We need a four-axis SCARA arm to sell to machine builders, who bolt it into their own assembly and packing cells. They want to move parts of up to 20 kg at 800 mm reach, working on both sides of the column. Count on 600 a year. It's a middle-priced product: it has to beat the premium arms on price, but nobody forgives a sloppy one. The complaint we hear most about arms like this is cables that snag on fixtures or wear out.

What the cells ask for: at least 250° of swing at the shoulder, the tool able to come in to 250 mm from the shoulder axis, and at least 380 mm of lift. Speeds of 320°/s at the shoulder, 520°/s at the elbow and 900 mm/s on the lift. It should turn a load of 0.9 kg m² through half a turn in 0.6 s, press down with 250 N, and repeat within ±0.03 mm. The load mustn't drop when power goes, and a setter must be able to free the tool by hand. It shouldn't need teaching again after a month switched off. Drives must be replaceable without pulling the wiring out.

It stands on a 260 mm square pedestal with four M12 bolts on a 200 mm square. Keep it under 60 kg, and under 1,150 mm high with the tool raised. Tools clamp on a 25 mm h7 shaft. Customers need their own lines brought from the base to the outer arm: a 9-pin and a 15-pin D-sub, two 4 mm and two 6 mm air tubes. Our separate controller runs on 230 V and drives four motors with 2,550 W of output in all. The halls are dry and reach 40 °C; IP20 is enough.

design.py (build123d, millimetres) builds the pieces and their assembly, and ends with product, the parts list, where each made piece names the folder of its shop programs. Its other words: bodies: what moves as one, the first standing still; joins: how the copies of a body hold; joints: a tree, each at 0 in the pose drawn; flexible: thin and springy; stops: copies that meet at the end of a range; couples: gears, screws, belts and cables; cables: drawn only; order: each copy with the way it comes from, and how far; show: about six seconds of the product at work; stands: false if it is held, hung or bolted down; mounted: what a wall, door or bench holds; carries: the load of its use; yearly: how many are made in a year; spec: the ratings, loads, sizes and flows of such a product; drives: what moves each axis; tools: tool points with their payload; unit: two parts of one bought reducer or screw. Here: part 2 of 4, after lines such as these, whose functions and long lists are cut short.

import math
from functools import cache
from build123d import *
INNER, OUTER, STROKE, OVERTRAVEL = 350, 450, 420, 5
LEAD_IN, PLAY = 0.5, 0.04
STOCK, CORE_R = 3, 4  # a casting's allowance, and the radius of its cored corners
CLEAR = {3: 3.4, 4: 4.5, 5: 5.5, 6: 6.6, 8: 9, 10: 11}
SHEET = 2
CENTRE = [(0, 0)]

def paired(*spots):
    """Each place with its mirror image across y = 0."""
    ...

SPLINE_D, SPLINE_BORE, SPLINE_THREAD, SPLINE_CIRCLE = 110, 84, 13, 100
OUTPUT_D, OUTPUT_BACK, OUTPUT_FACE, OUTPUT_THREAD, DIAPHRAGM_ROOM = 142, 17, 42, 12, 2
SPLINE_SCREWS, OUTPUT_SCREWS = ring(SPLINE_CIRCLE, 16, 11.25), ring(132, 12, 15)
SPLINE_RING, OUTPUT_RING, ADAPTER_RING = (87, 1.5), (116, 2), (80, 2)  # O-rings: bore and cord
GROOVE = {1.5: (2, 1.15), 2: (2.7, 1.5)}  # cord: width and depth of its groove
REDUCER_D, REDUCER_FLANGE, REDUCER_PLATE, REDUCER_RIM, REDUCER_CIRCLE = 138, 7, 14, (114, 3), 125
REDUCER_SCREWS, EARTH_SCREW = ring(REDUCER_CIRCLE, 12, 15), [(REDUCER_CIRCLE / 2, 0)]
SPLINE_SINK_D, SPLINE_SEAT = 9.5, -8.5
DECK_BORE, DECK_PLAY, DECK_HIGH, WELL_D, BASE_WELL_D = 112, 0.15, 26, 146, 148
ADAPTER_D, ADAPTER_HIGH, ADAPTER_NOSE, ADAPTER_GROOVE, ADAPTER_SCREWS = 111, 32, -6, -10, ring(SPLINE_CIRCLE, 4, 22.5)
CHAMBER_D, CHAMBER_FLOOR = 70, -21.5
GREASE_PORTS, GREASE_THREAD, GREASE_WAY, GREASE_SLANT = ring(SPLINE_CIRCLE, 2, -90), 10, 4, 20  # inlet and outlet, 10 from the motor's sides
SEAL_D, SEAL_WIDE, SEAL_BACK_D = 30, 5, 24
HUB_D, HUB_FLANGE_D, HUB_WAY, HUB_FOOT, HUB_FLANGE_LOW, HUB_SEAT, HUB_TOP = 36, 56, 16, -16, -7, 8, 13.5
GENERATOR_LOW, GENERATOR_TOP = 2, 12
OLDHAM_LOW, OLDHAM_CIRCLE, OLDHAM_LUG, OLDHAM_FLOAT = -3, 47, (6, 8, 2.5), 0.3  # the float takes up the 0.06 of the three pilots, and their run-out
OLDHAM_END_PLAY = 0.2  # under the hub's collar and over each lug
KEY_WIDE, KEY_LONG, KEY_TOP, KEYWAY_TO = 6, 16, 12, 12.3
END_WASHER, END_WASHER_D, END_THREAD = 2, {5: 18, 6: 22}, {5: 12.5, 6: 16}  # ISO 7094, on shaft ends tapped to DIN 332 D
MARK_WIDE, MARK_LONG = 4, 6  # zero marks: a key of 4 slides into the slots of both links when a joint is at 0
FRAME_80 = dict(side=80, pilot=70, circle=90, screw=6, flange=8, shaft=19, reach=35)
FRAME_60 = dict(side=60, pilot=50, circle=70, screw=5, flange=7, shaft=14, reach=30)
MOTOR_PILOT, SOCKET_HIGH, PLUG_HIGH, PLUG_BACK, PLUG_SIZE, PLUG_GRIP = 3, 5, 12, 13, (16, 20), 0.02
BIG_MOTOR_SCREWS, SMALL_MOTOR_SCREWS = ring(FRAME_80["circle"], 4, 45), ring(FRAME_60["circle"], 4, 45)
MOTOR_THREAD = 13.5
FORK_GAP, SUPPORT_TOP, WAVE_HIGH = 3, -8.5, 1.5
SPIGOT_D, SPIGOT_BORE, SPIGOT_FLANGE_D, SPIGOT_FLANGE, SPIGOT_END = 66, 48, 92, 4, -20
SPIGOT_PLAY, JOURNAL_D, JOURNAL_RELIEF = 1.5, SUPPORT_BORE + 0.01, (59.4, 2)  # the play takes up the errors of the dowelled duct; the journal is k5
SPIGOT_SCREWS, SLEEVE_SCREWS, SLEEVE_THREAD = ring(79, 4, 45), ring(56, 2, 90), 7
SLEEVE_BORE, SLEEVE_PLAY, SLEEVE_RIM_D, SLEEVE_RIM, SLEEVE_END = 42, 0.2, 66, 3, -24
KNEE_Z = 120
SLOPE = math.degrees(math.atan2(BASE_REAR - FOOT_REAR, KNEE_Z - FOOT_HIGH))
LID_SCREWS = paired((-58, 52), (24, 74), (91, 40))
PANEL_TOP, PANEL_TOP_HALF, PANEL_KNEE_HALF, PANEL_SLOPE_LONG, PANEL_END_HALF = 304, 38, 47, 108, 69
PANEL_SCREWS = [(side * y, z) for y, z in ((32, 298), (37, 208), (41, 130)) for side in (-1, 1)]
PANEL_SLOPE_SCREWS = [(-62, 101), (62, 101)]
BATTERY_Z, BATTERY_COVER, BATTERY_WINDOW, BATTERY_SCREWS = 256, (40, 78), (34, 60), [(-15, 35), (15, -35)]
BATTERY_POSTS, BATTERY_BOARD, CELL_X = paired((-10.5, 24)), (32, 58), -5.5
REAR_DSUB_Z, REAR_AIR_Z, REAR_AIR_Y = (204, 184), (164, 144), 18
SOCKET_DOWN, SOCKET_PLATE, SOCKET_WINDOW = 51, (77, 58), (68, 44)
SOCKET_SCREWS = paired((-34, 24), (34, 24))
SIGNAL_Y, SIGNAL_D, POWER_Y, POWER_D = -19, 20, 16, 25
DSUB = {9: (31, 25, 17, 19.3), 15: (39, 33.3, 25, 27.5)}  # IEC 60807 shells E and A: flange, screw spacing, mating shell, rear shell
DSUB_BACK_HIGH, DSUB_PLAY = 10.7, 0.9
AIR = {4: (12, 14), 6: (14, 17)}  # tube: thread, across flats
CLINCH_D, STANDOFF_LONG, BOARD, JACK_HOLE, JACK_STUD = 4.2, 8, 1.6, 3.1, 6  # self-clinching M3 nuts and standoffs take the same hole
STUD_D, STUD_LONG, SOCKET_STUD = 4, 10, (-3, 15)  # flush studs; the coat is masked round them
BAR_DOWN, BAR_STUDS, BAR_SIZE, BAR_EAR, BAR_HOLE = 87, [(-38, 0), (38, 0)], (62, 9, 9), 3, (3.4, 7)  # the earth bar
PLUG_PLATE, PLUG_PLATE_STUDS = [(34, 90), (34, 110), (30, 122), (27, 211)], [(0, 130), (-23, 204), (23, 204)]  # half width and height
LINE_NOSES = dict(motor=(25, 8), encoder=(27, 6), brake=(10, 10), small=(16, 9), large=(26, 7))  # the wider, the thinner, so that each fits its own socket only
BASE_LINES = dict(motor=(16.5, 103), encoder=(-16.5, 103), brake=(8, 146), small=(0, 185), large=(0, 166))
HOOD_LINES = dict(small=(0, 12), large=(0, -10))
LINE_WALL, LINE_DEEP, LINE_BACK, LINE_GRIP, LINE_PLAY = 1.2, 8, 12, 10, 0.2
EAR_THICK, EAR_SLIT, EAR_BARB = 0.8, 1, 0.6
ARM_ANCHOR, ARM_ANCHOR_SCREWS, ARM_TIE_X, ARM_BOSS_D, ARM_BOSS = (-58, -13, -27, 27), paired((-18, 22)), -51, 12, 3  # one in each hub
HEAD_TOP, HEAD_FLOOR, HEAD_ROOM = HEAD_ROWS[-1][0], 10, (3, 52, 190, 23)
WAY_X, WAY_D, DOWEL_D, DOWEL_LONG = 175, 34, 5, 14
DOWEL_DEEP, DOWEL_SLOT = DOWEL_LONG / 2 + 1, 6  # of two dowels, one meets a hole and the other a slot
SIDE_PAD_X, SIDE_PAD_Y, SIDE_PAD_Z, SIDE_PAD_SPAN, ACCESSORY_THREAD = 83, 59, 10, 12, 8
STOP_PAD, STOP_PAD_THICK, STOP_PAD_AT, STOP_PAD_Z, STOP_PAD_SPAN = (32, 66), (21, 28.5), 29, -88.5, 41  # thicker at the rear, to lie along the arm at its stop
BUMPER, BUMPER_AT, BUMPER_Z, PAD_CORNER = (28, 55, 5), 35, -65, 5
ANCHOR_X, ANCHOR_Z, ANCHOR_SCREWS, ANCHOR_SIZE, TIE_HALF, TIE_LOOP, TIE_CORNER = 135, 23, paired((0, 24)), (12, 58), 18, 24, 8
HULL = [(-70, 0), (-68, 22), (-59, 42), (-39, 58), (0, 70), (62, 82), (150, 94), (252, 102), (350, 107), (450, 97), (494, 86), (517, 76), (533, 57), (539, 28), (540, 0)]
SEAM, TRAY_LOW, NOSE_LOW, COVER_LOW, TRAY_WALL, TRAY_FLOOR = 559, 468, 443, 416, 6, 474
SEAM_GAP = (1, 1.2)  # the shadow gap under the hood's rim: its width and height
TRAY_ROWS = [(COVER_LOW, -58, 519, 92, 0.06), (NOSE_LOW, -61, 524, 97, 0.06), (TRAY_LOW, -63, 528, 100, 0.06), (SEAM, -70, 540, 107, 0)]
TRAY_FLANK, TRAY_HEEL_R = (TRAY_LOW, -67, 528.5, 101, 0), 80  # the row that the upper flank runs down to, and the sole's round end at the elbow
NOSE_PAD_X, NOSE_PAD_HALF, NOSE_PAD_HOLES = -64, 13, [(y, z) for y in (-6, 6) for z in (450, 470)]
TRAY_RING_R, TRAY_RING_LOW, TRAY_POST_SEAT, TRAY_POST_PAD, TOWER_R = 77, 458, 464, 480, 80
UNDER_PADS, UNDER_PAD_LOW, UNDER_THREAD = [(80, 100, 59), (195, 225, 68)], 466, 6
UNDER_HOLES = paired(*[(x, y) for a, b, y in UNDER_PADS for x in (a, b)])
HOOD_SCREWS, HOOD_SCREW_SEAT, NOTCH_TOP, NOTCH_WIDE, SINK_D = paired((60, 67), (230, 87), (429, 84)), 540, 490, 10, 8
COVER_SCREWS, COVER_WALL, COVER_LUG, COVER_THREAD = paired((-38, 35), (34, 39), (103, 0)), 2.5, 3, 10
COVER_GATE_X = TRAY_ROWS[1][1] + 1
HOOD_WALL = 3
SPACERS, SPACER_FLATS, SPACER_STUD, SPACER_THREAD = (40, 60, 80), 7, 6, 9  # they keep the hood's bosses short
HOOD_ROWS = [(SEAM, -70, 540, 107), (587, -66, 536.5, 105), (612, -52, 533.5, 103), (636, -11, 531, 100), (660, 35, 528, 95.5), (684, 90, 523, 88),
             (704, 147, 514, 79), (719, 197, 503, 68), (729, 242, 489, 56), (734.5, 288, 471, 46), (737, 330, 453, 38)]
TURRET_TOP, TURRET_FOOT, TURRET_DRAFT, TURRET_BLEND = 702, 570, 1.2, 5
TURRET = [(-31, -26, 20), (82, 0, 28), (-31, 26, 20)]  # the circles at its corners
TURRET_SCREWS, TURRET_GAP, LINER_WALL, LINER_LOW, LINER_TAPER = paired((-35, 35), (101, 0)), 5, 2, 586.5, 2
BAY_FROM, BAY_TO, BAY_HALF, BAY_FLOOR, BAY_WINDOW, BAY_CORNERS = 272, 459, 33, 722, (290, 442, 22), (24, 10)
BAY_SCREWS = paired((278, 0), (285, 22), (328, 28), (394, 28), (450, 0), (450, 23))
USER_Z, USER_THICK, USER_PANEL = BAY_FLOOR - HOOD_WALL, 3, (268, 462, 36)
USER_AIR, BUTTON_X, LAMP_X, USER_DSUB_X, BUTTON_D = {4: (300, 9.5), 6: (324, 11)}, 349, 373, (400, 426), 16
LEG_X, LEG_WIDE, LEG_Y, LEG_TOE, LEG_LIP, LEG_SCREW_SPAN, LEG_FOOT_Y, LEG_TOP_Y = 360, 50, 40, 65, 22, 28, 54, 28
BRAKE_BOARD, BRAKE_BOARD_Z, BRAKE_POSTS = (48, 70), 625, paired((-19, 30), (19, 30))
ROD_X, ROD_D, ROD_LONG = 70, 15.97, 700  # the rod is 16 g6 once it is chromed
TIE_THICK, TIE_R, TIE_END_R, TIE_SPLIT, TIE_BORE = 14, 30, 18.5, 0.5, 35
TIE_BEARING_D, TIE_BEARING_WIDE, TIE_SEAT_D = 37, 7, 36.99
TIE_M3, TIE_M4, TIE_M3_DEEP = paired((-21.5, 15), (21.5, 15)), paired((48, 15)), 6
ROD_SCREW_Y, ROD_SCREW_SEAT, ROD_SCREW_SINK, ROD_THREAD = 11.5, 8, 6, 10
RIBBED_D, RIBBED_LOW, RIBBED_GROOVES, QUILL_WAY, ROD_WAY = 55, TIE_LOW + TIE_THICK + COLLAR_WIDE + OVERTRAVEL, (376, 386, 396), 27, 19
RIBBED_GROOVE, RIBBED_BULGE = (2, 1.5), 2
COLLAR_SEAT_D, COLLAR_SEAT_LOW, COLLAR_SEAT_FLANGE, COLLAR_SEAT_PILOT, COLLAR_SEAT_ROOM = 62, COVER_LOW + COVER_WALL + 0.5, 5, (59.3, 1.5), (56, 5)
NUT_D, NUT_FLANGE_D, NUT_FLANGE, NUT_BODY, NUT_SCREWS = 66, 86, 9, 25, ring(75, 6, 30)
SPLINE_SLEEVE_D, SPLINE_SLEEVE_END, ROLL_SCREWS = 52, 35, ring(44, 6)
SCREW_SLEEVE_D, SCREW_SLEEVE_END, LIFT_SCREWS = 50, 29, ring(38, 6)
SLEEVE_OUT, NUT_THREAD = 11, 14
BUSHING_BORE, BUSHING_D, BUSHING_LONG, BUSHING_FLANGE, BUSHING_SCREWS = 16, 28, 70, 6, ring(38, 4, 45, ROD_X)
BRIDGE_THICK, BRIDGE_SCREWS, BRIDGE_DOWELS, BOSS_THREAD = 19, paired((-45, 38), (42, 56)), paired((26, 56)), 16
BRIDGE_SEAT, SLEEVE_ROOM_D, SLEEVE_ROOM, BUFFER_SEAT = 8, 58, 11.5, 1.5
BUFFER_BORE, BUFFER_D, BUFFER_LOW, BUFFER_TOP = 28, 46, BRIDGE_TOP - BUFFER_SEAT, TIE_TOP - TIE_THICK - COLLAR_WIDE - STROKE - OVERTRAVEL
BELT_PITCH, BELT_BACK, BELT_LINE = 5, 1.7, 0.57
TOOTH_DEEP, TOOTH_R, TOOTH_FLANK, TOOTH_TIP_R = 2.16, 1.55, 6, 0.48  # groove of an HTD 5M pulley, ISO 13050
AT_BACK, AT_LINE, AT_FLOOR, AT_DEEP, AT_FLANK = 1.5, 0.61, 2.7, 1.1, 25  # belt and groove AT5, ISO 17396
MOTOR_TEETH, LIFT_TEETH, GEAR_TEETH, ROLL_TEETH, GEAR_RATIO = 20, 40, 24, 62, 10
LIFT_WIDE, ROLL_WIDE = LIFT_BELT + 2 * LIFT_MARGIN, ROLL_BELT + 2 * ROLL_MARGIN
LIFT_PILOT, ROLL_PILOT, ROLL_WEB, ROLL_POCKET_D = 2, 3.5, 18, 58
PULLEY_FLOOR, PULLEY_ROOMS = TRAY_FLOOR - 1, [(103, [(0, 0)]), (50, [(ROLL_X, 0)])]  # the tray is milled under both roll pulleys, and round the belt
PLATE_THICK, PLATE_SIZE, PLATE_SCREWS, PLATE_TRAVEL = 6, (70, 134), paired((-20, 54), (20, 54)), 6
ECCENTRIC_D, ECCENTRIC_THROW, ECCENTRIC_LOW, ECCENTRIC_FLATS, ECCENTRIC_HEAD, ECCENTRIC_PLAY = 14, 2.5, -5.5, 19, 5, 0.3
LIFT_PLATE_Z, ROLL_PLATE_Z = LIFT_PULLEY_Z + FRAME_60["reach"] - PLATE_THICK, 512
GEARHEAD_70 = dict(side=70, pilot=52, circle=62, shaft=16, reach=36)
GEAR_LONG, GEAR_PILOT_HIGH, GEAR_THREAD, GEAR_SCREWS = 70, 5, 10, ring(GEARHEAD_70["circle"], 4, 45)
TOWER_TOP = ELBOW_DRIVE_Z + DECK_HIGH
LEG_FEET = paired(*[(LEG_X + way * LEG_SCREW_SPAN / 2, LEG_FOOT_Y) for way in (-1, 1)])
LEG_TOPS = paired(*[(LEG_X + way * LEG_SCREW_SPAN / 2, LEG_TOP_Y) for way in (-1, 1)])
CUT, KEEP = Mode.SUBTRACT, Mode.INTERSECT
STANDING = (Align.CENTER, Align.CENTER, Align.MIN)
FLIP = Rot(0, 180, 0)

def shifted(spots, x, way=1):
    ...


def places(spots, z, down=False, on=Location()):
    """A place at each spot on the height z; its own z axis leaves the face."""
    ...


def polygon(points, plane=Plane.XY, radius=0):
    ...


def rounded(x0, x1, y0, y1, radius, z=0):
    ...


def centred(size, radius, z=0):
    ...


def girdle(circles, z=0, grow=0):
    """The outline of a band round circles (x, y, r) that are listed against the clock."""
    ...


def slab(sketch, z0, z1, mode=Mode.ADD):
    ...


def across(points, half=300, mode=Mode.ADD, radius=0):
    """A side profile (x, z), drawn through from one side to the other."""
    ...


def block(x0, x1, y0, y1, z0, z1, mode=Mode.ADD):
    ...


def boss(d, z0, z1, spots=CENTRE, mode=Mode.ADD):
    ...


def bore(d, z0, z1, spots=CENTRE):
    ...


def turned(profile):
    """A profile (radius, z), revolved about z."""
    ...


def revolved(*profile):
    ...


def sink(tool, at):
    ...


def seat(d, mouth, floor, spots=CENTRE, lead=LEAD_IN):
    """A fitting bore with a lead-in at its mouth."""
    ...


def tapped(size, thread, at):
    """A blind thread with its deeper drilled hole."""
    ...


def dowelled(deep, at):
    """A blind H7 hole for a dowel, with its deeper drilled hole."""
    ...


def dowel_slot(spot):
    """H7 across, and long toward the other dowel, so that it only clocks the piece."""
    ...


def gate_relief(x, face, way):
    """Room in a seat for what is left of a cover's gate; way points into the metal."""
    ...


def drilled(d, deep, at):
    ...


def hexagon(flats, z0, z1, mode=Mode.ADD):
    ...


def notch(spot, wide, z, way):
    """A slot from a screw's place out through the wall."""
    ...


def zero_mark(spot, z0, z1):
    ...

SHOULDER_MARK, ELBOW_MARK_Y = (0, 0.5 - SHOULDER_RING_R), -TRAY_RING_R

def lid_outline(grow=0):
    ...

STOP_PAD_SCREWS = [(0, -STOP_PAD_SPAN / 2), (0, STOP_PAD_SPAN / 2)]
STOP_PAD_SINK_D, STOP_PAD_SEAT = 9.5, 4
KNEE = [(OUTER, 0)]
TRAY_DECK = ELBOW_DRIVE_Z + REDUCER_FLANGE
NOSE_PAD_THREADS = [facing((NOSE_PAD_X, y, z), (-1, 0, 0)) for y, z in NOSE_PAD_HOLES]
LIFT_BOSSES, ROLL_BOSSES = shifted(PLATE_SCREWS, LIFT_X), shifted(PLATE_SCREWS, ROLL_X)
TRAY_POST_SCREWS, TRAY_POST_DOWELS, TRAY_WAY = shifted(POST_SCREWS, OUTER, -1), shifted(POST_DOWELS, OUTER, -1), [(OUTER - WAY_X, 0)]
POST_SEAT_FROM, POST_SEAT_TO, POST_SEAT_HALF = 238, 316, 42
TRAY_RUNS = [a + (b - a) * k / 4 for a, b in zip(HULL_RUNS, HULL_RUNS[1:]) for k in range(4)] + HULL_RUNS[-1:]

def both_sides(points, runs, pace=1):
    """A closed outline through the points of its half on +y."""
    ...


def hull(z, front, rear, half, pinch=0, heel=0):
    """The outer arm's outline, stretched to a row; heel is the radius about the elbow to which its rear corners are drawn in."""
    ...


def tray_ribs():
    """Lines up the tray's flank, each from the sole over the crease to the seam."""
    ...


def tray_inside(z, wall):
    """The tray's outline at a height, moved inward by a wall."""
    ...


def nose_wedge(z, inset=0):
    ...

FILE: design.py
@cache
def tray_skin(stock=0):
    sole, seams = hull(*TRAY_ROWS[2], TRAY_HEEL_R), [hull(z, *TRAY_ROWS[3][1:]) for z in sorted({SEAM, SEAM + stock})]
    crease = both_sides([rib[1] for rib in tray_ribs()], TRAY_RUNS, 0.97)
    with BuildPart() as nose:
        loft([hull(NOSE_LOW - stock, *TRAY_ROWS[1][1:]), sole], ruled=True)
        loft([nose_wedge(NOSE_LOW - 5), nose_wedge(TRAY_LOW + 1)], ruled=True, mode=KEEP)
    with BuildPart() as skin:
        add(Solid.make_loft([sole.outer_wire(), crease, *[seam.outer_wire() for seam in seams]], ruled=True))
        add(nose.part)
        loft([rounded(NOSE_PAD_X, -50, -NOSE_PAD_HALF, NOSE_PAD_HALF, 2, NOSE_LOW - stock), rounded(NOSE_PAD_X - 1, -50, -NOSE_PAD_HALF - 1, NOSE_PAD_HALF + 1, 2, 497)], ruled=True)
        with BuildPart() as fairing:  # it swells toward the elbow
            loft([girdle([(278, 0, r - 24), (OUTER - 2, 0, r)], z) for z, r in ((TRAY_RING_LOW + 1, 68), (TRAY_LOW + 1, 77))], ruled=True)
            across([(200, TRAY_POST_SEAT), (POST_SEAT_TO, TRAY_POST_SEAT), (375, TRAY_RING_LOW), (375, 400), (200, 400)], mode=CUT)
        if stock:
            slab(rounded(POST_SEAT_FROM + 3, POST_SEAT_TO - 3, -POST_SEAT_HALF, POST_SEAT_HALF, 22), TRAY_POST_SEAT - stock, TRAY_LOW)
        boss(2 * TRAY_RING_R, TRAY_RING_LOW - stock, TRAY_LOW + 1, KNEE)
        across([(110, TRAY_LOW + 1), (110, 465), (POST_SEAT_FROM - 2, 459), (POST_SEAT_FROM - 2, TRAY_LOW + 1)], 5)  # keel rib
        for a, b, y in UNDER_PADS:
            for side in (-1, 1):
                slab(girdle([(a, side * y, 9), (b, side * y, 9)]), UNDER_PAD_LOW, TRAY_LOW + 1)
    return skin.part


def rib_section(high):
    """A rib on the tray's floor, with rounded roots."""
    half = [(9, TRAY_LOW), (9, TRAY_FLOOR), (3, TRAY_FLOOR), (2.5, TRAY_FLOOR + high)]
    with BuildSketch(Plane.YZ) as section:
        Polygon(*half, *[(-y, z) for y, z in half[::-1]], align=None)
        fillet([v for v in section.vertices() if abs(abs(v.X) - 3) < 1e-4], 3)
    return section.sketch


@cache
def tray_room(stock=0):
    with BuildPart() as room:
        loft([tray_inside(TRAY_FLOOR, TRAY_WALL + 1), tray_inside(505, TRAY_WALL + 1), tray_inside(SEAM + 10, TRAY_WALL)], ruled=True)
        fillet(room.edges().group_by(Axis.Z)[0], CORE_R)
        bore(2 * TOWER_R, TRAY_LOW, TOWER_TOP, KNEE)  # tower round the elbow's reducer
        block(HOOD_SCREWS[-1][0], 560, -120, 120, TRAY_LOW, TOWER_TOP, CUT)
        for side in (-1, 1):  # ribs and bosses
            extrude(Pos(95, side * 54) * rib_section(24), 305, dir=(1, 0, 0), mode=CUT)
            for x in (LIFT_BOSSES[2][0], LEG_FEET[0][0]):
                extrude(Pos(x, side * 54) * Rot(0, 0, 90) * rib_section(28), 66, dir=(0, side, 0), mode=CUT)
            slab(rounded(19, 66, side * 49, side * 120, 7), 520, SEAM + stock, CUT)
            slab(rounded(35, 66, side * 49, side * 120, 7), TRAY_LOW, 520, CUT)
            slab(rounded(-90, BRIDGE_SCREWS[1][0] + 7, side * (BRIDGE_SCREWS[1][1] - 7), side * 90, 7), TRAY_LOW, SEAM + stock, CUT)
            for a, b, y in UNDER_PADS:
                slab(girdle([(a, side * y, 6), (b, side * y, 6)]), TRAY_LOW, TRAY_FLOOR + 4, CUT)
        for x, y in HOOD_SCREWS[2:]:
            slab(notch((x, y), 17, 0, math.copysign(90, y)), TRAY_LOW, SEAM + stock, CUT)
        for x, y in HOOD_SCREWS[:2]:
            slab(notch((x, y), 18, 0, math.copysign(90, y)), TRAY_LOW, SEAM + stock, CUT)
        for spots, z in ((LIFT_BOSSES, LIFT_PLATE_Z), (ROLL_BOSSES, ROLL_PLATE_Z)):
            bore(16, TRAY_LOW, z + stock, spots[:2])
            bore(22, TRAY_LOW, z + stock, spots[2:])  # wider under the eccentrics
        bore(14, TRAY_LOW, TOWER_TOP + 1 + stock, LEG_FEET)
        slab(rounded(POST_SEAT_FROM + 6, POST_SEAT_TO - 4, -34, 34, 10), TRAY_LOW, TRAY_POST_PAD + stock, CUT)
        for d, spot in PULLEY_ROOMS * bool(stock):
            bore(d - 2, TRAY_LOW, PULLEY_FLOOR + stock, spot)
        boss(NUT_D - 2 * stock, NOSE_LOW - 10, TRAY_FLOOR + CORE_R)
        boss(WAY_D, TRAY_RING_LOW - 10, TRAY_POST_PAD + 5, TRAY_WAY)
        boss(DECK_BORE - 2 * stock, TRAY_RING_LOW, TOWER_TOP + 1, KNEE)
        boss(WELL_D - 2 * stock, TRAY_RING_LOW - 10, TRAY_DECK - stock, KNEE)
    return room.part


def seam_land():
    """The outline of the rim's top, on which the hood stands."""
    return Pos(0, 0, -SEAM) * tray_inside(SEAM, SEAM_GAP[0])


def seam_gap():
    with BuildSketch() as gap:
        add(rounded(HULL[0][0] - 10, HULL[-1][0] + 10, -120, 120, 0))
        add(seam_land(), mode=CUT)
    return gap.sketch


def make_tray():
    with BuildPart() as tray:
        add(tray_skin())
        add(tray_room(), mode=CUT)
        slab(seam_gap(), SEAM - SEAM_GAP[1], SEAM + 1, CUT)
        seat(WELL_D, TRAY_RING_LOW, TRAY_RING_LOW + 2, KNEE)
        seat(DECK_BORE, TRAY_DECK, TRAY_DECK + 2, KNEE)
        zero_mark((OUTER, ELBOW_MARK_Y), TRAY_RING_LOW, TRAY_RING_LOW + MARK_LONG)
        for d, spot in PULLEY_ROOMS:
            bore(d, PULLEY_FLOOR, TRAY_POST_PAD, spot)
        bore(6, TRAY_DECK, TOWER_TOP + 1, shifted(REDUCER_SCREWS + EARTH_SCREW, OUTER, -1))
        seat(NUT_D, NOSE_LOW, NOSE_LOW + 2)
        seat(BUSHING_D, NOSE_LOW, TRAY_FLOOR + 1, [(ROD_X, 0)])
        gate_relief(COVER_GATE_X, NOSE_LOW, 1)
        tapped(5, NUT_THREAD, places(NUT_SCREWS, NOSE_LOW, True))
        tapped(4, COVER_THREAD, places(BUSHING_SCREWS + COVER_SCREWS, NOSE_LOW, True))
        tapped(4, UNDER_THREAD, places(UNDER_HOLES, UNDER_PAD_LOW, True))
        tapped(4, ACCESSORY_THREAD, NOSE_PAD_THREADS)
        bore(CLEAR[8], TRAY_RING_LOW, TRAY_POST_PAD, TRAY_POST_SCREWS)
        tapped(6, BOSS_THREAD, places(BRIDGE_SCREWS, SEAM) + places(LIFT_BOSSES, LIFT_PLATE_Z) + places(ROLL_BOSSES, ROLL_PLATE_Z))
        dowelled(DOWEL_LONG / 2, places(TRAY_POST_DOWELS, TRAY_POST_SEAT, True) + places(BRIDGE_DOWELS, SEAM))
        tapped(4, COVER_THREAD, places(LEG_FEET, TOWER_TOP + 1))
        for x, y in HOOD_SCREWS[:4]:
            slab(notch((x, y), NOTCH_WIDE, 0, math.copysign(90, y)), TRAY_RING_LOW, NOTCH_TOP, CUT)
        bore(SINK_D, TRAY_RING_LOW, HOOD_SCREW_SEAT, HOOD_SCREWS)
        bore(CLEAR[4], HOOD_SCREW_SEAT, SEAM, HOOD_SCREWS)
    return tray.part


COVER_WAYS = [math.copysign(140, y) if x < 0 else math.copysign(72, y) if y else 0 for x, y in COVER_SCREWS]


@cache
def cover_body(wall):
    """The nose cover's outside, or with a wall the room inside it."""
    low, high = COVER_LOW + wall, NOSE_LOW + bool(wall)
    with BuildPart() as body:
        loft([hull(z, front + wall, rear, half - 1.9 * wall, pinch) for z, (_, front, rear, half, pinch) in zip((low, high), TRAY_ROWS)], ruled=True)
        loft([nose_wedge(COVER_LOW - 1, wall), nose_wedge(NOSE_LOW + 2, wall)], ruled=True, mode=KEEP)
        for spot, way in zip(COVER_SCREWS, COVER_WAYS):  # screw pockets
            top = NOSE_LOW + 2 if wall else NOSE_LOW - COVER_LUG
            loft([notch(spot, 9.6 + 1.6 * wall, COVER_LOW - 1, way), notch(spot, 8.4 + 1.6 * wall, top, way)], ruled=True, mode=CUT)
    return body.part


def cover_holes():
    bore(RIBBED_D + 2 * RIBBED_BULGE, COVER_LOW - 1, COVER_LOW + COVER_WALL)
    bore(ROD_WAY, COVER_LOW - 1, COVER_LOW + COVER_WALL, [(ROD_X, 0)])
    bore(CLEAR[4], NOSE_LOW - COVER_LUG - 1, NOSE_LOW, COVER_SCREWS)


def make_nose_cover():
    with BuildPart() as cover:
        add(cover_body(0))
        add(cover_body(COVER_WALL), mode=CUT)
        cover_holes()
    return cover.part


HOOD_BOSSES = [Pos(x, y, SEAM + SPACERS[k // 2]) for k, (x, y) in enumerate(HOOD_SCREWS)]


def hood_rows(wall):
    """The hood's rows, moved inward by a wall."""
    rows = []
    for k, (z, front, rear, half) in enumerate(HOOD_ROWS):
        a, b = HOOD_ROWS[max(k - 1, 0)], HOOD_ROWS[min(k + 1, len(HOOD_ROWS) - 1)]
        leans = [math.atan2(abs(b[i] - a[i]), b[0] - a[0]) for i in (1, 2, 3)]
        drop = wall * math.sin(leans[2]) if k else bool(wall)
        steps = [min((wall - drop * math.sin(t)) / math.cos(t), 2 * wall) if k else wall for t in leans]
        rows.append((z - drop, front + steps[0], rear - steps[1], half - 1.15 * steps[2]))
    return rows


def turret_outline(z, inset=0):
    return girdle(TURRET, z, (TURRET_TOP - z) * math.tan(math.radians(TURRET_DRAFT)) - inset)


def tie_outline(z=0, grow=0):
    return girdle([(0, 0, TIE_R), (ROD_X, 0, TIE_END_R)], z, grow)


def bay_outline(z, grow):
    """Rounder at the front than at the rear."""
    ends, half = (BAY_FROM - grow, BAY_TO + grow), BAY_HALF + grow
    with BuildSketch(Plane.XY.offset(z)) as sketch:
        Polygon((ends[0], -half), (ends[1], -half), (ends[1], half), (ends[0], half), align=None)
        for x, radius in zip(ends, BAY_CORNERS):
            fillet([v for v in sketch.vertices() if abs(v.X - x) < 1e-4], radius + grow)
    return sketch.sketch


def bay(grow, floor):
    loft([bay_outline(floor, grow), bay_outline(742, grow + 4)], ruled=True, mode=CUT)


@cache
def hood_body(wall):
    """The hood's outside, or with a wall the room inside it."""
    with BuildPart() as body:
        loft([hull(*row) for row in hood_rows(wall)])
        loft([turret_outline(TURRET_FOOT, wall), turret_outline(TURRET_TOP - wall, wall)], ruled=True)
        if wall:
            bay(wall, USER_Z)
            boss(5, USER_Z, USER_Z + 1, LEG_TOPS)  # room for screw tips
            sink(revolved((2.5, 0), (4.2, 0), (4.9, 70), (1.8, 70), (2.5, 8)), HOOD_BOSSES)
        else:
            foot = [e for e in body.edges() if e.geom_type == GeomType.BSPLINE and TURRET_FOOT < e.bounding_box().min.Z and e.bounding_box().max.Z < TURRET_TOP - 1
                    and e.bounding_box().size.Y > 1 and e.length < 400 and e.bounding_box().size.X > 1]
            fillet(foot, TURRET_BLEND)
            fillet(body.edges().filter_by(lambda e: abs(e.bounding_box().min.Z - TURRET_TOP) < 0.01 and e.bounding_box().size.Z < 0.01), 2)
            bay(0, BAY_FLOOR)
    return body.part


def hood_openings():
    slab(tie_outline(0, TURRET_GAP), TURRET_TOP - HOOD_WALL, TURRET_TOP + 1, CUT)
    bore(11, TURRET_TOP - 1.2, TURRET_TOP + 1, TURRET_SCREWS)
    bore(CLEAR[3], TURRET_TOP - HOOD_WALL, TURRET_TOP, TURRET_SCREWS)
    slab(rounded(*BAY_WINDOW[:2], -BAY_WINDOW[2], BAY_WINDOW[2], 5), USER_Z, BAY_FLOOR + 1, CUT)
    bore(CLEAR[3], USER_Z, BAY_FLOOR + 1, BAY_SCREWS)


def make_hood():
    with BuildPart() as hood:
        add(hood_body(0))
        add(hood_body(HOOD_WALL), mode=CUT)
        hood_openings()
    return hood.part


def make_turret_liner():
    with BuildPart() as liner:
        add(liner_body())
        add(liner_room(), mode=CUT)
    return liner.part


@cache
def liner_room():
    top = TURRET_TOP - HOOD_WALL
    with BuildPart() as room:
        loft([tie_outline(LINER_LOW + LINER_WALL, TURRET_GAP - LINER_TAPER), tie_outline(top, TURRET_GAP)], ruled=True)
        fillet(room.edges().group_by(Axis.Z)[0], 1)
        for d, x in ((BUFFER_D + 2, 0), (ROD_WAY, ROD_X)):  # its floor keeps fingers from the belts, 10 under the tie plate at its stop
            boss(d, LINER_LOW, top, [(x, 0)])
        boss(4, top - 7, top, TURRET_SCREWS)
    return room.part


@cache
def liner_body():
    top = TURRET_TOP - HOOD_WALL
    with BuildPart() as body:
        loft([tie_outline(LINER_LOW, TURRET_GAP + LINER_WALL - LINER_TAPER), tie_outline(top, TURRET_GAP + LINER_WALL)], ruled=True)
        slab(turret_outline(0, HOOD_WALL + (TURRET_TOP * math.tan(math.radians(TURRET_DRAFT))) + 0.5), top - LINER_WALL, top)
        with Locations(*places(TURRET_SCREWS, top - 9)):
            Cone(3.7, 3.9, 8, align=STANDING)
    return body.part


RIBBED_TOP, COLLAR_SEAT_FACE = COLLAR_SEAT_LOW + BUFFER_SEAT, NOSE_LOW - NUT_FLANGE
COLLAR_SEAT_NECK, COLLAR_SEAT_TOP = COLLAR_SEAT_FACE - COLLAR_SEAT_FLANGE, COLLAR_SEAT_FACE + COLLAR_SEAT_PILOT[1]
COLLAR_SEAT_BODY = [(COLLAR_SEAT_D / 2, COLLAR_SEAT_LOW), (COLLAR_SEAT_D / 2, COLLAR_SEAT_NECK), (NUT_FLANGE_D / 2, COLLAR_SEAT_NECK)]
COLLAR_SEAT_HEAD = [(COLLAR_SEAT_PILOT[0] / 2 - 0.3, COLLAR_SEAT_TOP), (COLLAR_SEAT_PILOT[0] / 2, COLLAR_SEAT_TOP - 0.3), (COLLAR_SEAT_PILOT[0] / 2, COLLAR_SEAT_FACE), (NUT_FLANGE_D / 2, COLLAR_SEAT_FACE)]

def make_ribbed_collar():
    """The quill's upper stop, in nitrile rubber of 90 Shore A. The 27 J of a full-speed overrun squeeze it by about 12, with 7.5 kN; the circlip bears 16."""
    with BuildPart() as collar:
        boss(RIBBED_D, RIBBED_LOW, RIBBED_TOP)
        chamfer(collar.edges().sort_by(Axis.Z)[0], 1)
        for z in RIBBED_GROOVES:
            bore(RIBBED_D, z - RIBBED_GROOVE[0] / 2, z + RIBBED_GROOVE[0] / 2)
            boss(RIBBED_D - 2 * RIBBED_GROOVE[1], z - RIBBED_GROOVE[0] / 2, z + RIBBED_GROOVE[0] / 2)
        bore(BUFFER_BORE, RIBBED_LOW, RIBBED_TOP)
    return collar.part


def make_collar_seat():
    """Backs the whole face of the ribbed collar, and bridges the turning nut to the whole flange of its housing."""
    room, deep = COLLAR_SEAT_ROOM
    with BuildPart() as cup:
        turned([(0, COLLAR_SEAT_LOW), *COLLAR_SEAT_BODY, *COLLAR_SEAT_HEAD[::-1], (0, COLLAR_SEAT_TOP)])
        seat(RIBBED_D, COLLAR_SEAT_LOW, RIBBED_TOP)
        bore(QUILL_WAY, COLLAR_SEAT_LOW, COLLAR_SEAT_TOP)
        bore(room, COLLAR_SEAT_TOP - deep, COLLAR_SEAT_TOP)
        bore(CLEAR[5], COLLAR_SEAT_NECK, COLLAR_SEAT_FACE, NUT_SCREWS)
    return cup.part



C, PLATE_R, RING_LEAD_IN = LEAD_IN, (DECK_BORE - DECK_PLAY) / 2, 1.5  # the long lead-in is for the adapter's O-ring
PLATE_OUTSIDE = [(PLATE_R - C, -REDUCER_PLATE), (PLATE_R, C - REDUCER_PLATE), (PLATE_R, -REDUCER_FLANGE), (REDUCER_D / 2, -REDUCER_FLANGE)]
PLATE_RIM = [(REDUCER_RIM[0] / 2, REDUCER_RIM[1]), (REDUCER_RIM[0] / 2, 0), (REDUCER_D / 2, 0)]


def make_reducer_plate():
    """Holds the circular spline in base or tray; the wave generator passes through its bore."""
    with BuildPart() as plate:
        turned([(0, -REDUCER_PLATE), *PLATE_OUTSIDE, *PLATE_RIM[::-1], (0, REDUCER_RIM[1])])
        seat(SPLINE_D, REDUCER_RIM[1], 0)
        seat(SPLINE_BORE, -REDUCER_PLATE, 0, lead=RING_LEAD_IN)
        bore(CLEAR[6], -REDUCER_FLANGE, 0, REDUCER_SCREWS)
        bore(CLEAR[5], -REDUCER_PLATE, 0, SPLINE_SCREWS)
        bore(SPLINE_SINK_D, -REDUCER_PLATE, SPLINE_SEAT, SPLINE_SCREWS)
        bore(5, -REDUCER_PLATE, 0, ADAPTER_SCREWS)
    return plate.part


NOSE_R, SEAL_Z = (SPLINE_BORE - PLAY) / 2, MOTOR_PILOT + 0.5 - ADAPTER_HIGH
ADAPTER_OUTSIDE = [(NOSE_R - 1, ADAPTER_NOSE), (NOSE_R, ADAPTER_NOSE - 1), (NOSE_R, -REDUCER_PLATE), (ADAPTER_D / 2, -REDUCER_PLATE)]
GREASE_WAY_LONG = 20
GREASE_WAYS = [Pos(x, y, GREASE_THREAD - ADAPTER_HIGH) * Rot(math.copysign(90 - GREASE_SLANT, y), 0, 0) * Pos(0, 0, GREASE_WAY_LONG) for x, y in GREASE_PORTS]


def make_motor_adapter():
    """Comes off backward on four screws, with motor, seal and wave generator."""
    wide, deep = GROOVE[ADAPTER_RING[1]]
    with BuildPart() as adapter:
        turned([(0, ADAPTER_NOSE), *ADAPTER_OUTSIDE, (ADAPTER_D / 2, -ADAPTER_HIGH), (0, -ADAPTER_HIGH)])
        bore(SPLINE_BORE, ADAPTER_GROOVE - wide / 2, ADAPTER_GROOVE + wide / 2)
        boss(SPLINE_BORE - 2 * deep, ADAPTER_GROOVE - wide / 2, ADAPTER_GROOVE + wide / 2)
        seat(FRAME_80["pilot"], -ADAPTER_HIGH, SEAL_Z)
        seat(SEAL_D, SEAL_Z, SEAL_Z + SEAL_WIDE)
        bore(SEAL_BACK_D, SEAL_Z, 0)
        bore(CHAMBER_D, CHAMBER_FLOOR, 0)
        bore(CLEAR[5], -ADAPTER_HIGH, -REDUCER_PLATE, ADAPTER_SCREWS)
        tapped(6, MOTOR_THREAD, places(BIG_MOTOR_SCREWS, -ADAPTER_HIGH, True))
        tapped(6, GREASE_THREAD, places(GREASE_PORTS, -ADAPTER_HIGH, True))
        drilled(GREASE_WAY, GREASE_WAY_LONG, GREASE_WAYS)
    return adapter.part


SPIGOT_TOP = HEAD_FLOOR + SPIGOT_FLANGE


def spigot_outside(stock=0):
    r, shank = JOURNAL_D / 2 + stock, (SPIGOT_D - SPIGOT_PLAY) / 2
    return [(JOURNAL_D / 2 - 1, SPIGOT_END), (r, SPIGOT_END + 1 + stock), (r, SUPPORT_TOP), (shank - C, SUPPORT_TOP), (shank, SUPPORT_TOP + C), (shank, HEAD_FLOOR), (SPIGOT_FLANGE_D / 2, HEAD_FLOOR)]


def make_spigot():
    with BuildPart() as spigot:
        turned([(0, SPIGOT_END), *spigot_outside(), (SPIGOT_FLANGE_D / 2, SPIGOT_TOP), (0, SPIGOT_TOP)])
        bore(SPIGOT_D, SUPPORT_TOP - JOURNAL_RELIEF[1], SUPPORT_TOP)
        boss(JOURNAL_RELIEF[0], SUPPORT_TOP - JOURNAL_RELIEF[1], SUPPORT_TOP)
        seat(SPIGOT_BORE, SPIGOT_TOP, SPIGOT_END)
        bore(CLEAR[6], HEAD_FLOOR, SPIGOT_TOP, SPIGOT_SCREWS)  # for M5, with the shank's play
        tapped(3, SLEEVE_THREAD, places(SLEEVE_SCREWS, SPIGOT_TOP))
    return spigot.part


SLEEVE_TOP, SLEEVE_D, SLEEVE_MOUTH = SPIGOT_TOP + SLEEVE_RIM, SPIGOT_BORE - SLEEVE_PLAY, (3, 1.5)
SLEEVE_OUTSIDE = [(SLEEVE_D / 2 - C, SLEEVE_END), (SLEEVE_D / 2, SLEEVE_END + C), (SLEEVE_D / 2, SPIGOT_TOP), (SLEEVE_RIM_D / 2, SPIGOT_TOP)]


def make_cable_sleeve():
    with BuildPart() as sleeve:
        turned([(0, SLEEVE_END), *SLEEVE_OUTSIDE, (SLEEVE_RIM_D / 2, SLEEVE_TOP), (0, SLEEVE_TOP)])
        bore(SLEEVE_BORE, SLEEVE_END, SLEEVE_TOP)
        for end, radius in zip((-1, 0), SLEEVE_MOUTH):
            fillet(sleeve.edges().filter_by(GeomType.CIRCLE).group_by(Axis.Z)[end].sort_by(SortBy.RADIUS)[0], radius)
        bore(CLEAR[3], SPIGOT_TOP, SLEEVE_TOP, SLEEVE_SCREWS)
    return sleeve.part


@cache
def stop_pad_body():
    half, (thin, thick) = STOP_PAD[0] / 2, STOP_PAD_THICK
    with BuildPart() as body:
        extrude(centred(STOP_PAD, PAD_CORNER), thick, taper=1)
        across([(-half, thin), (half, thick), (half, thick + 1), (-half, thick + 1)], mode=CUT)
        chamfer(body.faces().sort_by(Axis.Z)[-1].edges(), 1)
    return body.part


def make_stop_pad():
    """The shoulder's stop, in nitrile rubber of 90 Shore A. The arm meets it 155 from the axis, and it takes about 65 J before the arm nears the sunk screws."""
    with BuildPart() as pad:
        add(stop_pad_body())
        bore(CLEAR[4], 0, STOP_PAD_SEAT, STOP_PAD_SCREWS)
        bore(STOP_PAD_SINK_D, STOP_PAD_SEAT, STOP_PAD_THICK[1], STOP_PAD_SCREWS)
    return pad.part


def make_elbow_bumper():
    """The elbow's stop, in nitrile rubber of 90 Shore A. It takes about 10 J, an overrun at 90 degrees a second with the full load; the castings would meet only with it squeezed by 4."""
    with BuildPart() as bumper:
        slab(centred(BUMPER, PAD_CORNER), 0, BUMPER[2])
    return bumper.part


def anchor(outline, screws, tie):
    """A plate with two slots for a cable tie."""
    with BuildPart() as plate:
        slab(outline, 0, SHEET)
        bore(CLEAR[4], 0, SHEET, screws)
        for y in (-TIE_HALF, TIE_HALF):
            slab(rounded(tie - 3.5, tie + 3.5, y - 1.2, y + 1.2, 1), 0, SHEET, CUT)
    return plate.part


def make_cable_anchor():
    return anchor(centred(ANCHOR_SIZE, 3), ANCHOR_SCREWS, 0)


def make_arm_anchor():
    """Is tied to the harness on the bench, and goes in flat through the seat of the support bearing; its screws lie beside the bundle."""
    return anchor(rounded(*ARM_ANCHOR, 5), ARM_ANCHOR_SCREWS, ARM_TIE_X)


# ---------------------------------------------------------------- made pieces of the quill's frame and drives

ROD_SCREW_SPOTS = [(side * ROD_SCREW_Y, TIE_THICK / 2) for side in (-1, 1)]
ROLL_MARK = [(-TIE_R - 1, 0)]  # the quill's flat faces it when the roll is at 0
ROD_FACE = Plane((ROD_X, 0, 0), x_dir=(0, 1, 0), z_dir=(1, 0, 0)).location


def tie_part(x0, x1):
    """The tie plate or its cap, on one side of the split through the rod."""
    with BuildSketch() as sketch:
        add(tie_outline())
        add(rounded(x0, x1, -50, 50, 0), mode=KEEP)
        with Locations((ROD_X, 0)):
            Circle(ROD_D / 2, mode=CUT)
    return sketch.sketch


def make_tie_plate():
    with BuildPart() as plate:
        slab(tie_part(-50, ROD_X - TIE_SPLIT), 0, TIE_THICK)
        bore(TIE_BORE, 0, TIE_THICK)
        seat(TIE_SEAT_D, TIE_THICK, TIE_THICK - TIE_BEARING_WIDE)  # 6805
        bore(MARK_WIDE, 0, TIE_THICK, ROLL_MARK)
        tapped(3, TIE_M3_DEEP, places(TIE_M3, 0, True))
        tapped(4, ACCESSORY_THREAD, places(TIE_M4, 0, True))
        tapped(3, ROD_THREAD, places(ROD_SCREW_SPOTS, -TIE_SPLIT, on=ROD_FACE))
    return plate.part


def make_rod_cap():
    with BuildPart() as cap:
        slab(tie_part(ROD_X + TIE_SPLIT, 100), 0, TIE_THICK)
        drilled(CLEAR[3], TIE_END_R, places(ROD_SCREW_SPOTS, TIE_END_R, on=ROD_FACE))
        drilled(ROD_SCREW_SINK, TIE_END_R - ROD_SCREW_SEAT, places(ROD_SCREW_SPOTS, TIE_END_R, on=ROD_FACE))
    return cap.part


def make_guide_rod():
    with BuildPart() as rod:
        boss(ROD_D, 0, ROD_LONG)
        chamfer(rod.edges().filter_by(GeomType.CIRCLE), 1)
    return rod.part


def bridge_outline():
    (front, near), (rear, far) = BRIDGE_SCREWS[1], BRIDGE_SCREWS[3]
    return girdle([(front, -near, 6.5), (rear, -far, 9), (rear, far, 9), (front, near, 6.5)])


def make_nut_bridge():
    """The screw nut hangs in its underside; its roof carries the buffer, clear of all that turns."""
    with BuildPart() as bridge:
        slab(bridge_outline(), 0, BRIDGE_THICK)
        seat(NUT_FLANGE_D, 0, BRIDGE_SEAT)
        bore(SLEEVE_ROOM_D, 0, SLEEVE_ROOM)
        bore(QUILL_WAY, 0, BRIDGE_THICK)
        bore(BUFFER_D, BRIDGE_THICK - BUFFER_SEAT, BRIDGE_THICK)
        bore(5, 0, BRIDGE_THICK, NUT_SCREWS)
        bore(CLEAR[6], 0, BRIDGE_THICK, BRIDGE_SCREWS)
        bore(DOWEL_D, 0, BRIDGE_THICK, BRIDGE_DOWELS[:1])
        slab(dowel_slot(BRIDGE_DOWELS[1]), 0, DOWEL_DEEP, CUT)
    return bridge.part


def tip_radius(teeth, line=BELT_LINE):
    return BELT_PITCH * teeth / math.tau - line


def toothed_rim(teeth):
    """An HTD pulley's outline: each groove has a round root, two open flanks and a radius at each tip."""
    tip, lean = tip_radius(teeth), math.radians(TOOTH_FLANK)
    up, out = Vector(math.cos(lean), math.sin(lean)), Vector(-math.sin(lean), math.cos(lean))
    root = Vector(tip - TOOTH_DEEP + TOOTH_R, 0)
    beside = root + out * (TOOTH_R + TOOTH_TIP_R)
    corner = beside + up * (math.sqrt((tip - TOOTH_TIP_R) ** 2 - beside.dot(out) ** 2) - beside.dot(up))
    half = [root + out * TOOTH_R, corner - out * TOOTH_TIP_R, corner + (corner.normalized() - out).normalized() * TOOTH_TIP_R, corner.normalized() * tip]
    other = [Vector(p.X, -p.Y) for p in half]
    with BuildLine() as pitch:
        ThreePointArc(other[0], (tip - TOOTH_DEEP, 0), half[0])
        for points in (half, other):
            Line(*points[:2])
            ThreePointArc(*points[1:])
        RadiusArc(half[3], other[3].rotate(Axis.Z, 360 / teeth), -tip)
    return Face(Wire([edge.rotate(Axis.Z, 360 * k / teeth) for k in range(teeth) for edge in pitch.edges()]))


def trapezoid_rim(teeth):
    """An AT pulley's outline: each groove has a flat floor and two straight flanks."""
    tip = tip_radius(teeth, AT_LINE)
    half = [(tip - AT_DEEP, AT_FLOOR / 2), (tip, AT_FLOOR / 2 + AT_DEEP * math.tan(math.radians(AT_FLANK)))]
    with BuildSketch() as rim:
        Circle(tip)
        with PolarLocations(0, teeth):
            Polygon(*[(x, -y) for x, y in half], *half[::-1], align=None, mode=CUT)
    return rim.sketch


def make_lift_pulley():
    with BuildPart() as pulley:
        slab(toothed_rim(LIFT_TEETH), 0, LIFT_WIDE)
        bore(QUILL_WAY, 0, LIFT_WIDE)
        seat(SCREW_SLEEVE_D, LIFT_WIDE, LIFT_WIDE - LIFT_PILOT)
        bore(CLEAR[6], 0, LIFT_WIDE, LIFT_SCREWS)
    return pulley.part


def make_roll_pulley():
    with BuildPart() as pulley:
        slab(trapezoid_rim(ROLL_TEETH), 0, ROLL_WIDE)
        bore(QUILL_WAY, 0, ROLL_WIDE)
        seat(SPLINE_SLEEVE_D, 0, ROLL_PILOT)
        bore(ROLL_POCKET_D, ROLL_WEB, ROLL_WIDE)
        bore(CLEAR[5], 0, ROLL_WEB, ROLL_SCREWS)
    return pulley.part


def plate_blank(pilot):
    with BuildSketch() as blank:
        RectangleRounded(*PLATE_SIZE, 6)
        Circle(pilot / 2 + 0.15, mode=CUT)
        with Locations(*PLATE_SCREWS[:2]):
            SlotCenterToCenter(PLATE_TRAVEL, CLEAR[6], mode=CUT)
        with Locations(*[(x, y - math.copysign(ECCENTRIC_THROW / 2, y)) for x, y in PLATE_SCREWS[2:]]):
            SlotCenterToCenter(ECCENTRIC_THROW + 0.5, ECCENTRIC_D + ECCENTRIC_PLAY, rotation=90, mode=CUT)
    return blank.sketch


def motor_plate(pilot, screws, hole):
    """Slides on two slots, drawn by the eccentrics in its two windows."""
    with BuildPart() as plate:
        slab(plate_blank(pilot), 0, PLATE_THICK)
        bore(hole, 0, PLATE_THICK, screws)
    return plate.part


def make_lift_plate():
    return motor_plate(FRAME_60["pilot"], SMALL_MOTOR_SCREWS, 5)


def make_roll_plate():
    return motor_plate(GEARHEAD_70["pilot"], GEAR_SCREWS, CLEAR[5])


def make_belt_eccentric():
    """Turns about its screw to tension a belt: 4.4 N m on each of a pair give the 1200 N that the roll belt needs."""
    with BuildPart() as eccentric:
        hexagon(ECCENTRIC_FLATS, 0, ECCENTRIC_HEAD)
        boss(ECCENTRIC_D, ECCENTRIC_LOW, 0)
        chamfer(eccentric.edges().sort_by(Axis.Z)[0], 0.3)
        bore(CLEAR[6], ECCENTRIC_LOW, ECCENTRIC_HEAD, [(0, ECCENTRIC_THROW)])
    return eccentric.part


def make_buffer_ring():
    """The quill's lower stop, solid nitrile rubber of 85 Shore A: 12 J and the drive's 1600 N squeeze it by about 6."""
    with BuildPart() as buffer:
        boss(BUFFER_D, BUFFER_LOW, BUFFER_TOP)
        bore(BUFFER_BORE, BUFFER_LOW, BUFFER_TOP)
    return buffer.part


# ---------------------------------------------------------------- panels and boards

BEND_R = 2
KNEE_SETBACK = BEND_R * math.tan(math.radians(SLOPE / 2))
BELOW_KNEE = Pos(0, KNEE_Z) * Rot(SLOPE, 0, 0)
REAR_AIR = [(tube, (side * REAR_AIR_Y, z)) for tube, z in zip(AIR, REAR_AIR_Z) for side in (-1, 1)]
TOP_AIR = [(tube, spot) for tube in AIR for spot in paired(USER_AIR[tube])]
CLINCH_PLACES = places(BATTERY_SCREWS, 0, True, Pos(0, BATTERY_Z)) + places(SOCKET_SCREWS, 0, True, BELOW_KNEE * Pos(0, -SOCKET_DOWN))

STUD_PLACES = places(BAR_STUDS, 0, True, BELOW_KNEE * Pos(0, -BAR_DOWN)) + places(PLUG_PLATE_STUDS, 0, True)


def dsub_screws(pins):
    return [(way * DSUB[pins][1] / 2, 0) for way in (-1, 1)]


def dsub_window(pins):
    return centred((DSUB[pins][3] + DSUB_PLAY, DSUB_BACK_HIGH + DSUB_PLAY), 1.5)


def line_windows(lines):
    """For the sockets of the harness, with their ears."""
    rim = 2 * LINE_WALL + LINE_PLAY
    return [Pos(*at) * centred((LINE_NOSES[name][0] + rim, LINE_NOSES[name][1] + rim + 2 * (EAR_SLIT + EAR_THICK)), 0) for name, at in lines.items()]


def holed(outline, rounds=(), windows=()):
    """A flat blank: its outline less round holes (diameter, spots) and windows."""
    with BuildSketch() as sketch:
        add(outline)
        for d, spots in rounds:
            with Locations(*spots):
                Circle(d / 2, mode=CUT)
        for window in windows:
            add(window, mode=CUT)
    return sketch.sketch


def trapezium(near, near_half, far, far_half):
    with BuildSketch() as sketch:
        Polygon(*[(-near_half, near), (near_half, near), (far_half, far), (-far_half, far)][::1 if far > near else -1], align=None)
        fillet([v for v in sketch.vertices() if abs(v.Y - far) < 1e-4], 4)
    return sketch.sketch


def panel_upper():
    windows = [Pos(0, BATTERY_Z) * centred(BATTERY_WINDOW, 2)] + [Pos(0, z) * dsub_window(pins) for pins, z in zip(DSUB, REAR_DSUB_Z)]
    rounds = [(CLEAR[4], PANEL_SCREWS)] + [(AIR[tube][0] + 0.3, [spot]) for tube, spot in REAR_AIR]
    return holed(trapezium(KNEE_Z + KNEE_SETBACK, PANEL_KNEE_HALF, PANEL_TOP, PANEL_TOP_HALF), rounds, windows)


def panel_lower():
    outline = trapezium(-KNEE_SETBACK, PANEL_KNEE_HALF, -PANEL_SLOPE_LONG, PANEL_END_HALF)
    return holed(outline, [(CLEAR[4], [(y, -s) for y, s in PANEL_SLOPE_SCREWS])], [Pos(0, -SOCKET_DOWN) * centred(SOCKET_WINDOW, 8)])


REAR_JACKS = [(y, z) for pins, z in zip(DSUB, REAR_DSUB_Z) for y, _ in dsub_screws(pins)]
TOP_JACKS = [(x, y) for pins, x in zip(DSUB, USER_DSUB_X) for y, _ in dsub_screws(pins)]


def make_rear_panel():
    with BuildPart() as panel:
        slab(panel_upper(), 0, SHEET)
        knee = KNEE_Z + KNEE_SETBACK
        revolve(polygon([(-PANEL_KNEE_HALF, 0), (PANEL_KNEE_HALF, 0), (PANEL_KNEE_HALF, SHEET), (-PANEL_KNEE_HALF, SHEET)], Plane.XZ.offset(-knee)),
                Axis((0, knee, -BEND_R), (1, 0, 0)), SLOPE)
        extrude(BELOW_KNEE * panel_lower(), SHEET, dir=Plane(BELOW_KNEE).z_dir)
        bore(JACK_HOLE, 0, SHEET, REAR_JACKS)
        drilled(STUD_D, SHEET, [place * FLIP * Pos(0, 0, SHEET) for place in STUD_PLACES])
        drilled(CLINCH_D, SHEET, [place * FLIP * Pos(0, 0, SHEET) for place in CLINCH_PLACES])
    return panel.part


def battery_cover_blank():
    return holed(centred(BATTERY_COVER, 3), [(CLEAR[3], BATTERY_SCREWS), (CLINCH_D, BATTERY_POSTS)])


def socket_plate_blank():
    return holed(centred(SOCKET_PLATE, 3), [(CLEAR[3], SOCKET_SCREWS), (SIGNAL_D + 0.3, [(SIGNAL_Y, 0)]), (POWER_D + 0.3, [(POWER_Y, 0)])])


def bottom_lid_blank():
    return holed(lid_outline(), [(CLEAR[4], LID_SCREWS)])


def user_panel_blank():
    rounds = [(AIR[tube][0] + 0.3, [spot]) for tube, spot in TOP_AIR] + [(BUTTON_D + 0.2, [(BUTTON_X, 0), (LAMP_X, 0)])]
    windows = [Pos(x, 0) * Rot(0, 0, 90) * dsub_window(pins) for pins, x in zip(DSUB, USER_DSUB_X)]
    return holed(rounded(*USER_PANEL[:2], -USER_PANEL[2], USER_PANEL[2], 8), rounds, windows)


def plug_plate_blank():
    outline = polygon(PLUG_PLATE + [(-y, z) for y, z in PLUG_PLATE[::-1]], radius=3)
    return holed(outline, [(CLEAR[4], PLUG_PLATE_STUDS)], line_windows(BASE_LINES))


def flat_piece(blank, thick=SHEET):
    with BuildPart() as piece:
        slab(blank, 0, thick)
    return piece.part


def make_battery_cover():
    return flat_piece(battery_cover_blank())


def make_socket_plate():
    return flat_piece(holed(socket_plate_blank(), [(STUD_D, [SOCKET_STUD])]))


def make_plug_plate():
    """Comes out of the base with the rear panel, which carries it on three spacers."""
    return flat_piece(plug_plate_blank())


def make_bottom_lid():
    return flat_piece(bottom_lid_blank())


def make_user_panel():
    with BuildPart() as panel:
        slab(user_panel_blank(), 0, USER_THICK)
        bore(3, 0, USER_THICK, BAY_SCREWS + TOP_JACKS + LEG_TOPS)
    return panel.part


LEG_LOW, LEG_HIGH = TOWER_TOP + 1, USER_Z - USER_THICK
LEG_HOLES = [(CLEAR[size], [(way * LEG_SCREW_SPAN / 2, y) for way in (-1, 1)]) for size, y in ((4, LEG_FOOT_Y), (3, LEG_TOP_Y))]
LEG_FACE = Plane((0, LEG_Y - SHEET, BRAKE_BOARD_Z), x_dir=(-1, 0, 0), z_dir=(0, 1, 0)).location


def make_panel_leg():
    """One of two Z brackets that carry the user panel, so that the hood lifts off alone. One takes the brake board, the other two sockets."""
    inner = LEG_Y - SHEET
    with BuildPart() as leg:
        with BuildSketch(Plane.YZ) as section:
            Polygon((inner, LEG_LOW), (LEG_TOE, LEG_LOW), (LEG_TOE, LEG_LOW + SHEET), (LEG_Y, LEG_LOW + SHEET), (LEG_Y, LEG_HIGH),
                    (LEG_LIP, LEG_HIGH), (LEG_LIP, LEG_HIGH - SHEET), (inner, LEG_HIGH - SHEET), align=None)
            for corners, radius in ((((LEG_Y, LEG_LOW + SHEET), (inner, LEG_HIGH - SHEET)), BEND_R), (((inner, LEG_LOW), (LEG_Y, LEG_HIGH)), BEND_R + SHEET)):
                fillet([v for v in section.vertices() if any(math.dist((v.X, v.Y), c) < 1e-4 for c in corners)], radius)
        extrude(amount=LEG_WIDE / 2, both=True)
        for d, spots in LEG_HOLES:
            bore(d, LEG_LOW, LEG_HIGH, spots)
        drilled(CLINCH_D, SHEET, places(BRAKE_POSTS, SHEET, on=LEG_FACE))
        for window in line_windows(HOOD_LINES):
            extrude(LEG_FACE * window, SHEET, both=True, mode=CUT)
    return leg.part


BOARD_HOLE, BOARD_CORNER = 3.2, 2
BATTERY_BOARD_HOLES = [(-y, z) for y, z in BATTERY_POSTS]


def make_battery_board():
    return flat_piece(holed(centred(BATTERY_BOARD, BOARD_CORNER), [(BOARD_HOLE, BATTERY_BOARD_HOLES)]), BOARD)


def make_brake_board():
    return flat_piece(holed(centred(BRAKE_BOARD, BOARD_CORNER), [(BOARD_HOLE, BRAKE_POSTS)]), BOARD)


# ---------------------------------------------------------------- bought units, to their catalogue sizes

ROLLER_R, ROLLER_LOW, ROLLER_TOP, GAP = 59, 23, 31, 0.05


def face_groove(o_ring, z, down):
    r, (wide, deep) = o_ring[0] / 2 - 0.1, GROOVE[o_ring[1]]
    sink(revolved((r, 0), (r, -deep), (r + wide, -deep), (r + wide, 0)), places(CENTRE, z, down))


def make_reducer_housing():
    """Circular spline and inner ring of the crossed roller bearing."""
    r, top = (SPLINE_D - PLAY) / 2, OUTPUT_FACE - 6
    with BuildPart() as housing:
        turned([(SPLINE_BORE / 2, 0), (r - C, 0), (r, C), (r, ROLLER_LOW), (ROLLER_R, ROLLER_LOW), (ROLLER_R, ROLLER_TOP), (r, ROLLER_TOP), (r, top), (44, top), (44, OUTPUT_BACK), (SPLINE_BORE / 2, OUTPUT_BACK)])
        face_groove(SPLINE_RING, 0, True)
        tapped(5, SPLINE_THREAD, places(SPLINE_SCREWS, 0, True))
    return housing.part


def make_reducer_output():
    """The hat-shaped flexspline, with the outer ring that its brim is screwed to."""
    r, inner, brim = (OUTPUT_D - PLAY) / 2, SPLINE_D / 2 + GAP, OUTPUT_FACE - 1.5
    race = [(inner, ROLLER_LOW - GAP), (ROLLER_R + GAP, ROLLER_LOW - GAP), (ROLLER_R + GAP, ROLLER_TOP + GAP), (inner, ROLLER_TOP + GAP)]
    with BuildPart() as output:
        turned([(40.6, OUTPUT_FACE), (r - C, OUTPUT_FACE), (r, OUTPUT_FACE - C), (r, OUTPUT_BACK), (inner, OUTPUT_BACK), *race, (inner, brim), (41.9, brim), (41.9, 1), (40.6, 1)])
        face_groove(OUTPUT_RING, OUTPUT_FACE, False)
        bore(CLEAR[5], OUTPUT_BACK, OUTPUT_FACE, OUTPUT_SCREWS)
    return output.part


def oldham_lugs(turn, slots=False):
    """The two lugs on one face of the Oldham ring, or the slots in which they slide."""
    long, wide, _ = OLDHAM_LUG
    with BuildSketch() as lugs:
        with PolarLocations(OLDHAM_CIRCLE / 2, 2, turn):
            Rectangle(long + 4 * OLDHAM_FLOAT * slots, wide + PLAY / 4 * slots)
    return lugs.sketch


def make_generator_hub():
    """An end screw draws its shoulder against the end of the shaft, which sets the wave generator's depth."""
    shoulder = FRAME_80["reach"] - ADAPTER_HIGH
    with BuildPart() as hub:
        boss(HUB_D, HUB_FOOT, HUB_TOP)
        boss(HUB_FLANGE_D, HUB_FLANGE_LOW, OLDHAM_LOW)
        boss(HUB_D + 6, GENERATOR_TOP + OLDHAM_END_PLAY, HUB_TOP)
        slab(oldham_lugs(90, True), OLDHAM_LOW - OLDHAM_LUG[2] - OLDHAM_END_PLAY, OLDHAM_LOW, CUT)
        seat(FRAME_80["shaft"], HUB_FOOT, shoulder)
        bore(HUB_WAY, shoulder, HUB_SEAT)
        bore(END_WASHER_D[6] + 4, HUB_SEAT, HUB_TOP)
        block(0, KEYWAY_TO, -KEY_WIDE / 2, KEY_WIDE / 2, HUB_FOOT, HUB_SEAT, CUT)  # DIN 6885
    return hub.part


def make_oldham_ring():
    with BuildPart() as part:
        boss(HUB_FLANGE_D, OLDHAM_LOW, GENERATOR_LOW)
        bore(HUB_D + 2 * OLDHAM_FLOAT, OLDHAM_LOW, GENERATOR_LOW)
        slab(oldham_lugs(90), OLDHAM_LOW - OLDHAM_LUG[2], OLDHAM_LOW)
        slab(oldham_lugs(0), GENERATOR_LOW, GENERATOR_LOW + OLDHAM_LUG[2])
    return part.part

def make_wave_generator():
    """Floats on its hub, and centres itself in the flexspline."""
    with BuildPart() as generator:
        boss(81.1, GENERATOR_LOW, GENERATOR_TOP)
        bore(HUB_D + 2 * OLDHAM_FLOAT, GENERATOR_LOW, GENERATOR_TOP)
        slab(oldham_lugs(0, True), GENERATOR_LOW, GENERATOR_LOW + OLDHAM_LUG[2] + OLDHAM_END_PLAY, CUT)
    return generator.part


def motor_section(frame, z0, z1):
    """The square case, relieved at its corners for the flange's screws."""
    half = frame["side"] / 2
    relief = frame["circle"] / math.sqrt(8) - frame["screw"] - 0.3
    slab(centred((frame["side"],) * 2, 4), z0, z1)
    for turn in range(0, 360, 90):
        slab(Rot(0, 0, turn) * rounded(relief, half + 10, relief, half + 10, 5), z0, z1, CUT)


def socket_place(frame, z):
    return Plane((frame["side"] / 2 + SOCKET_HIGH, 0, z), x_dir=(0, 0, -1), z_dir=(1, 0, 0)).location
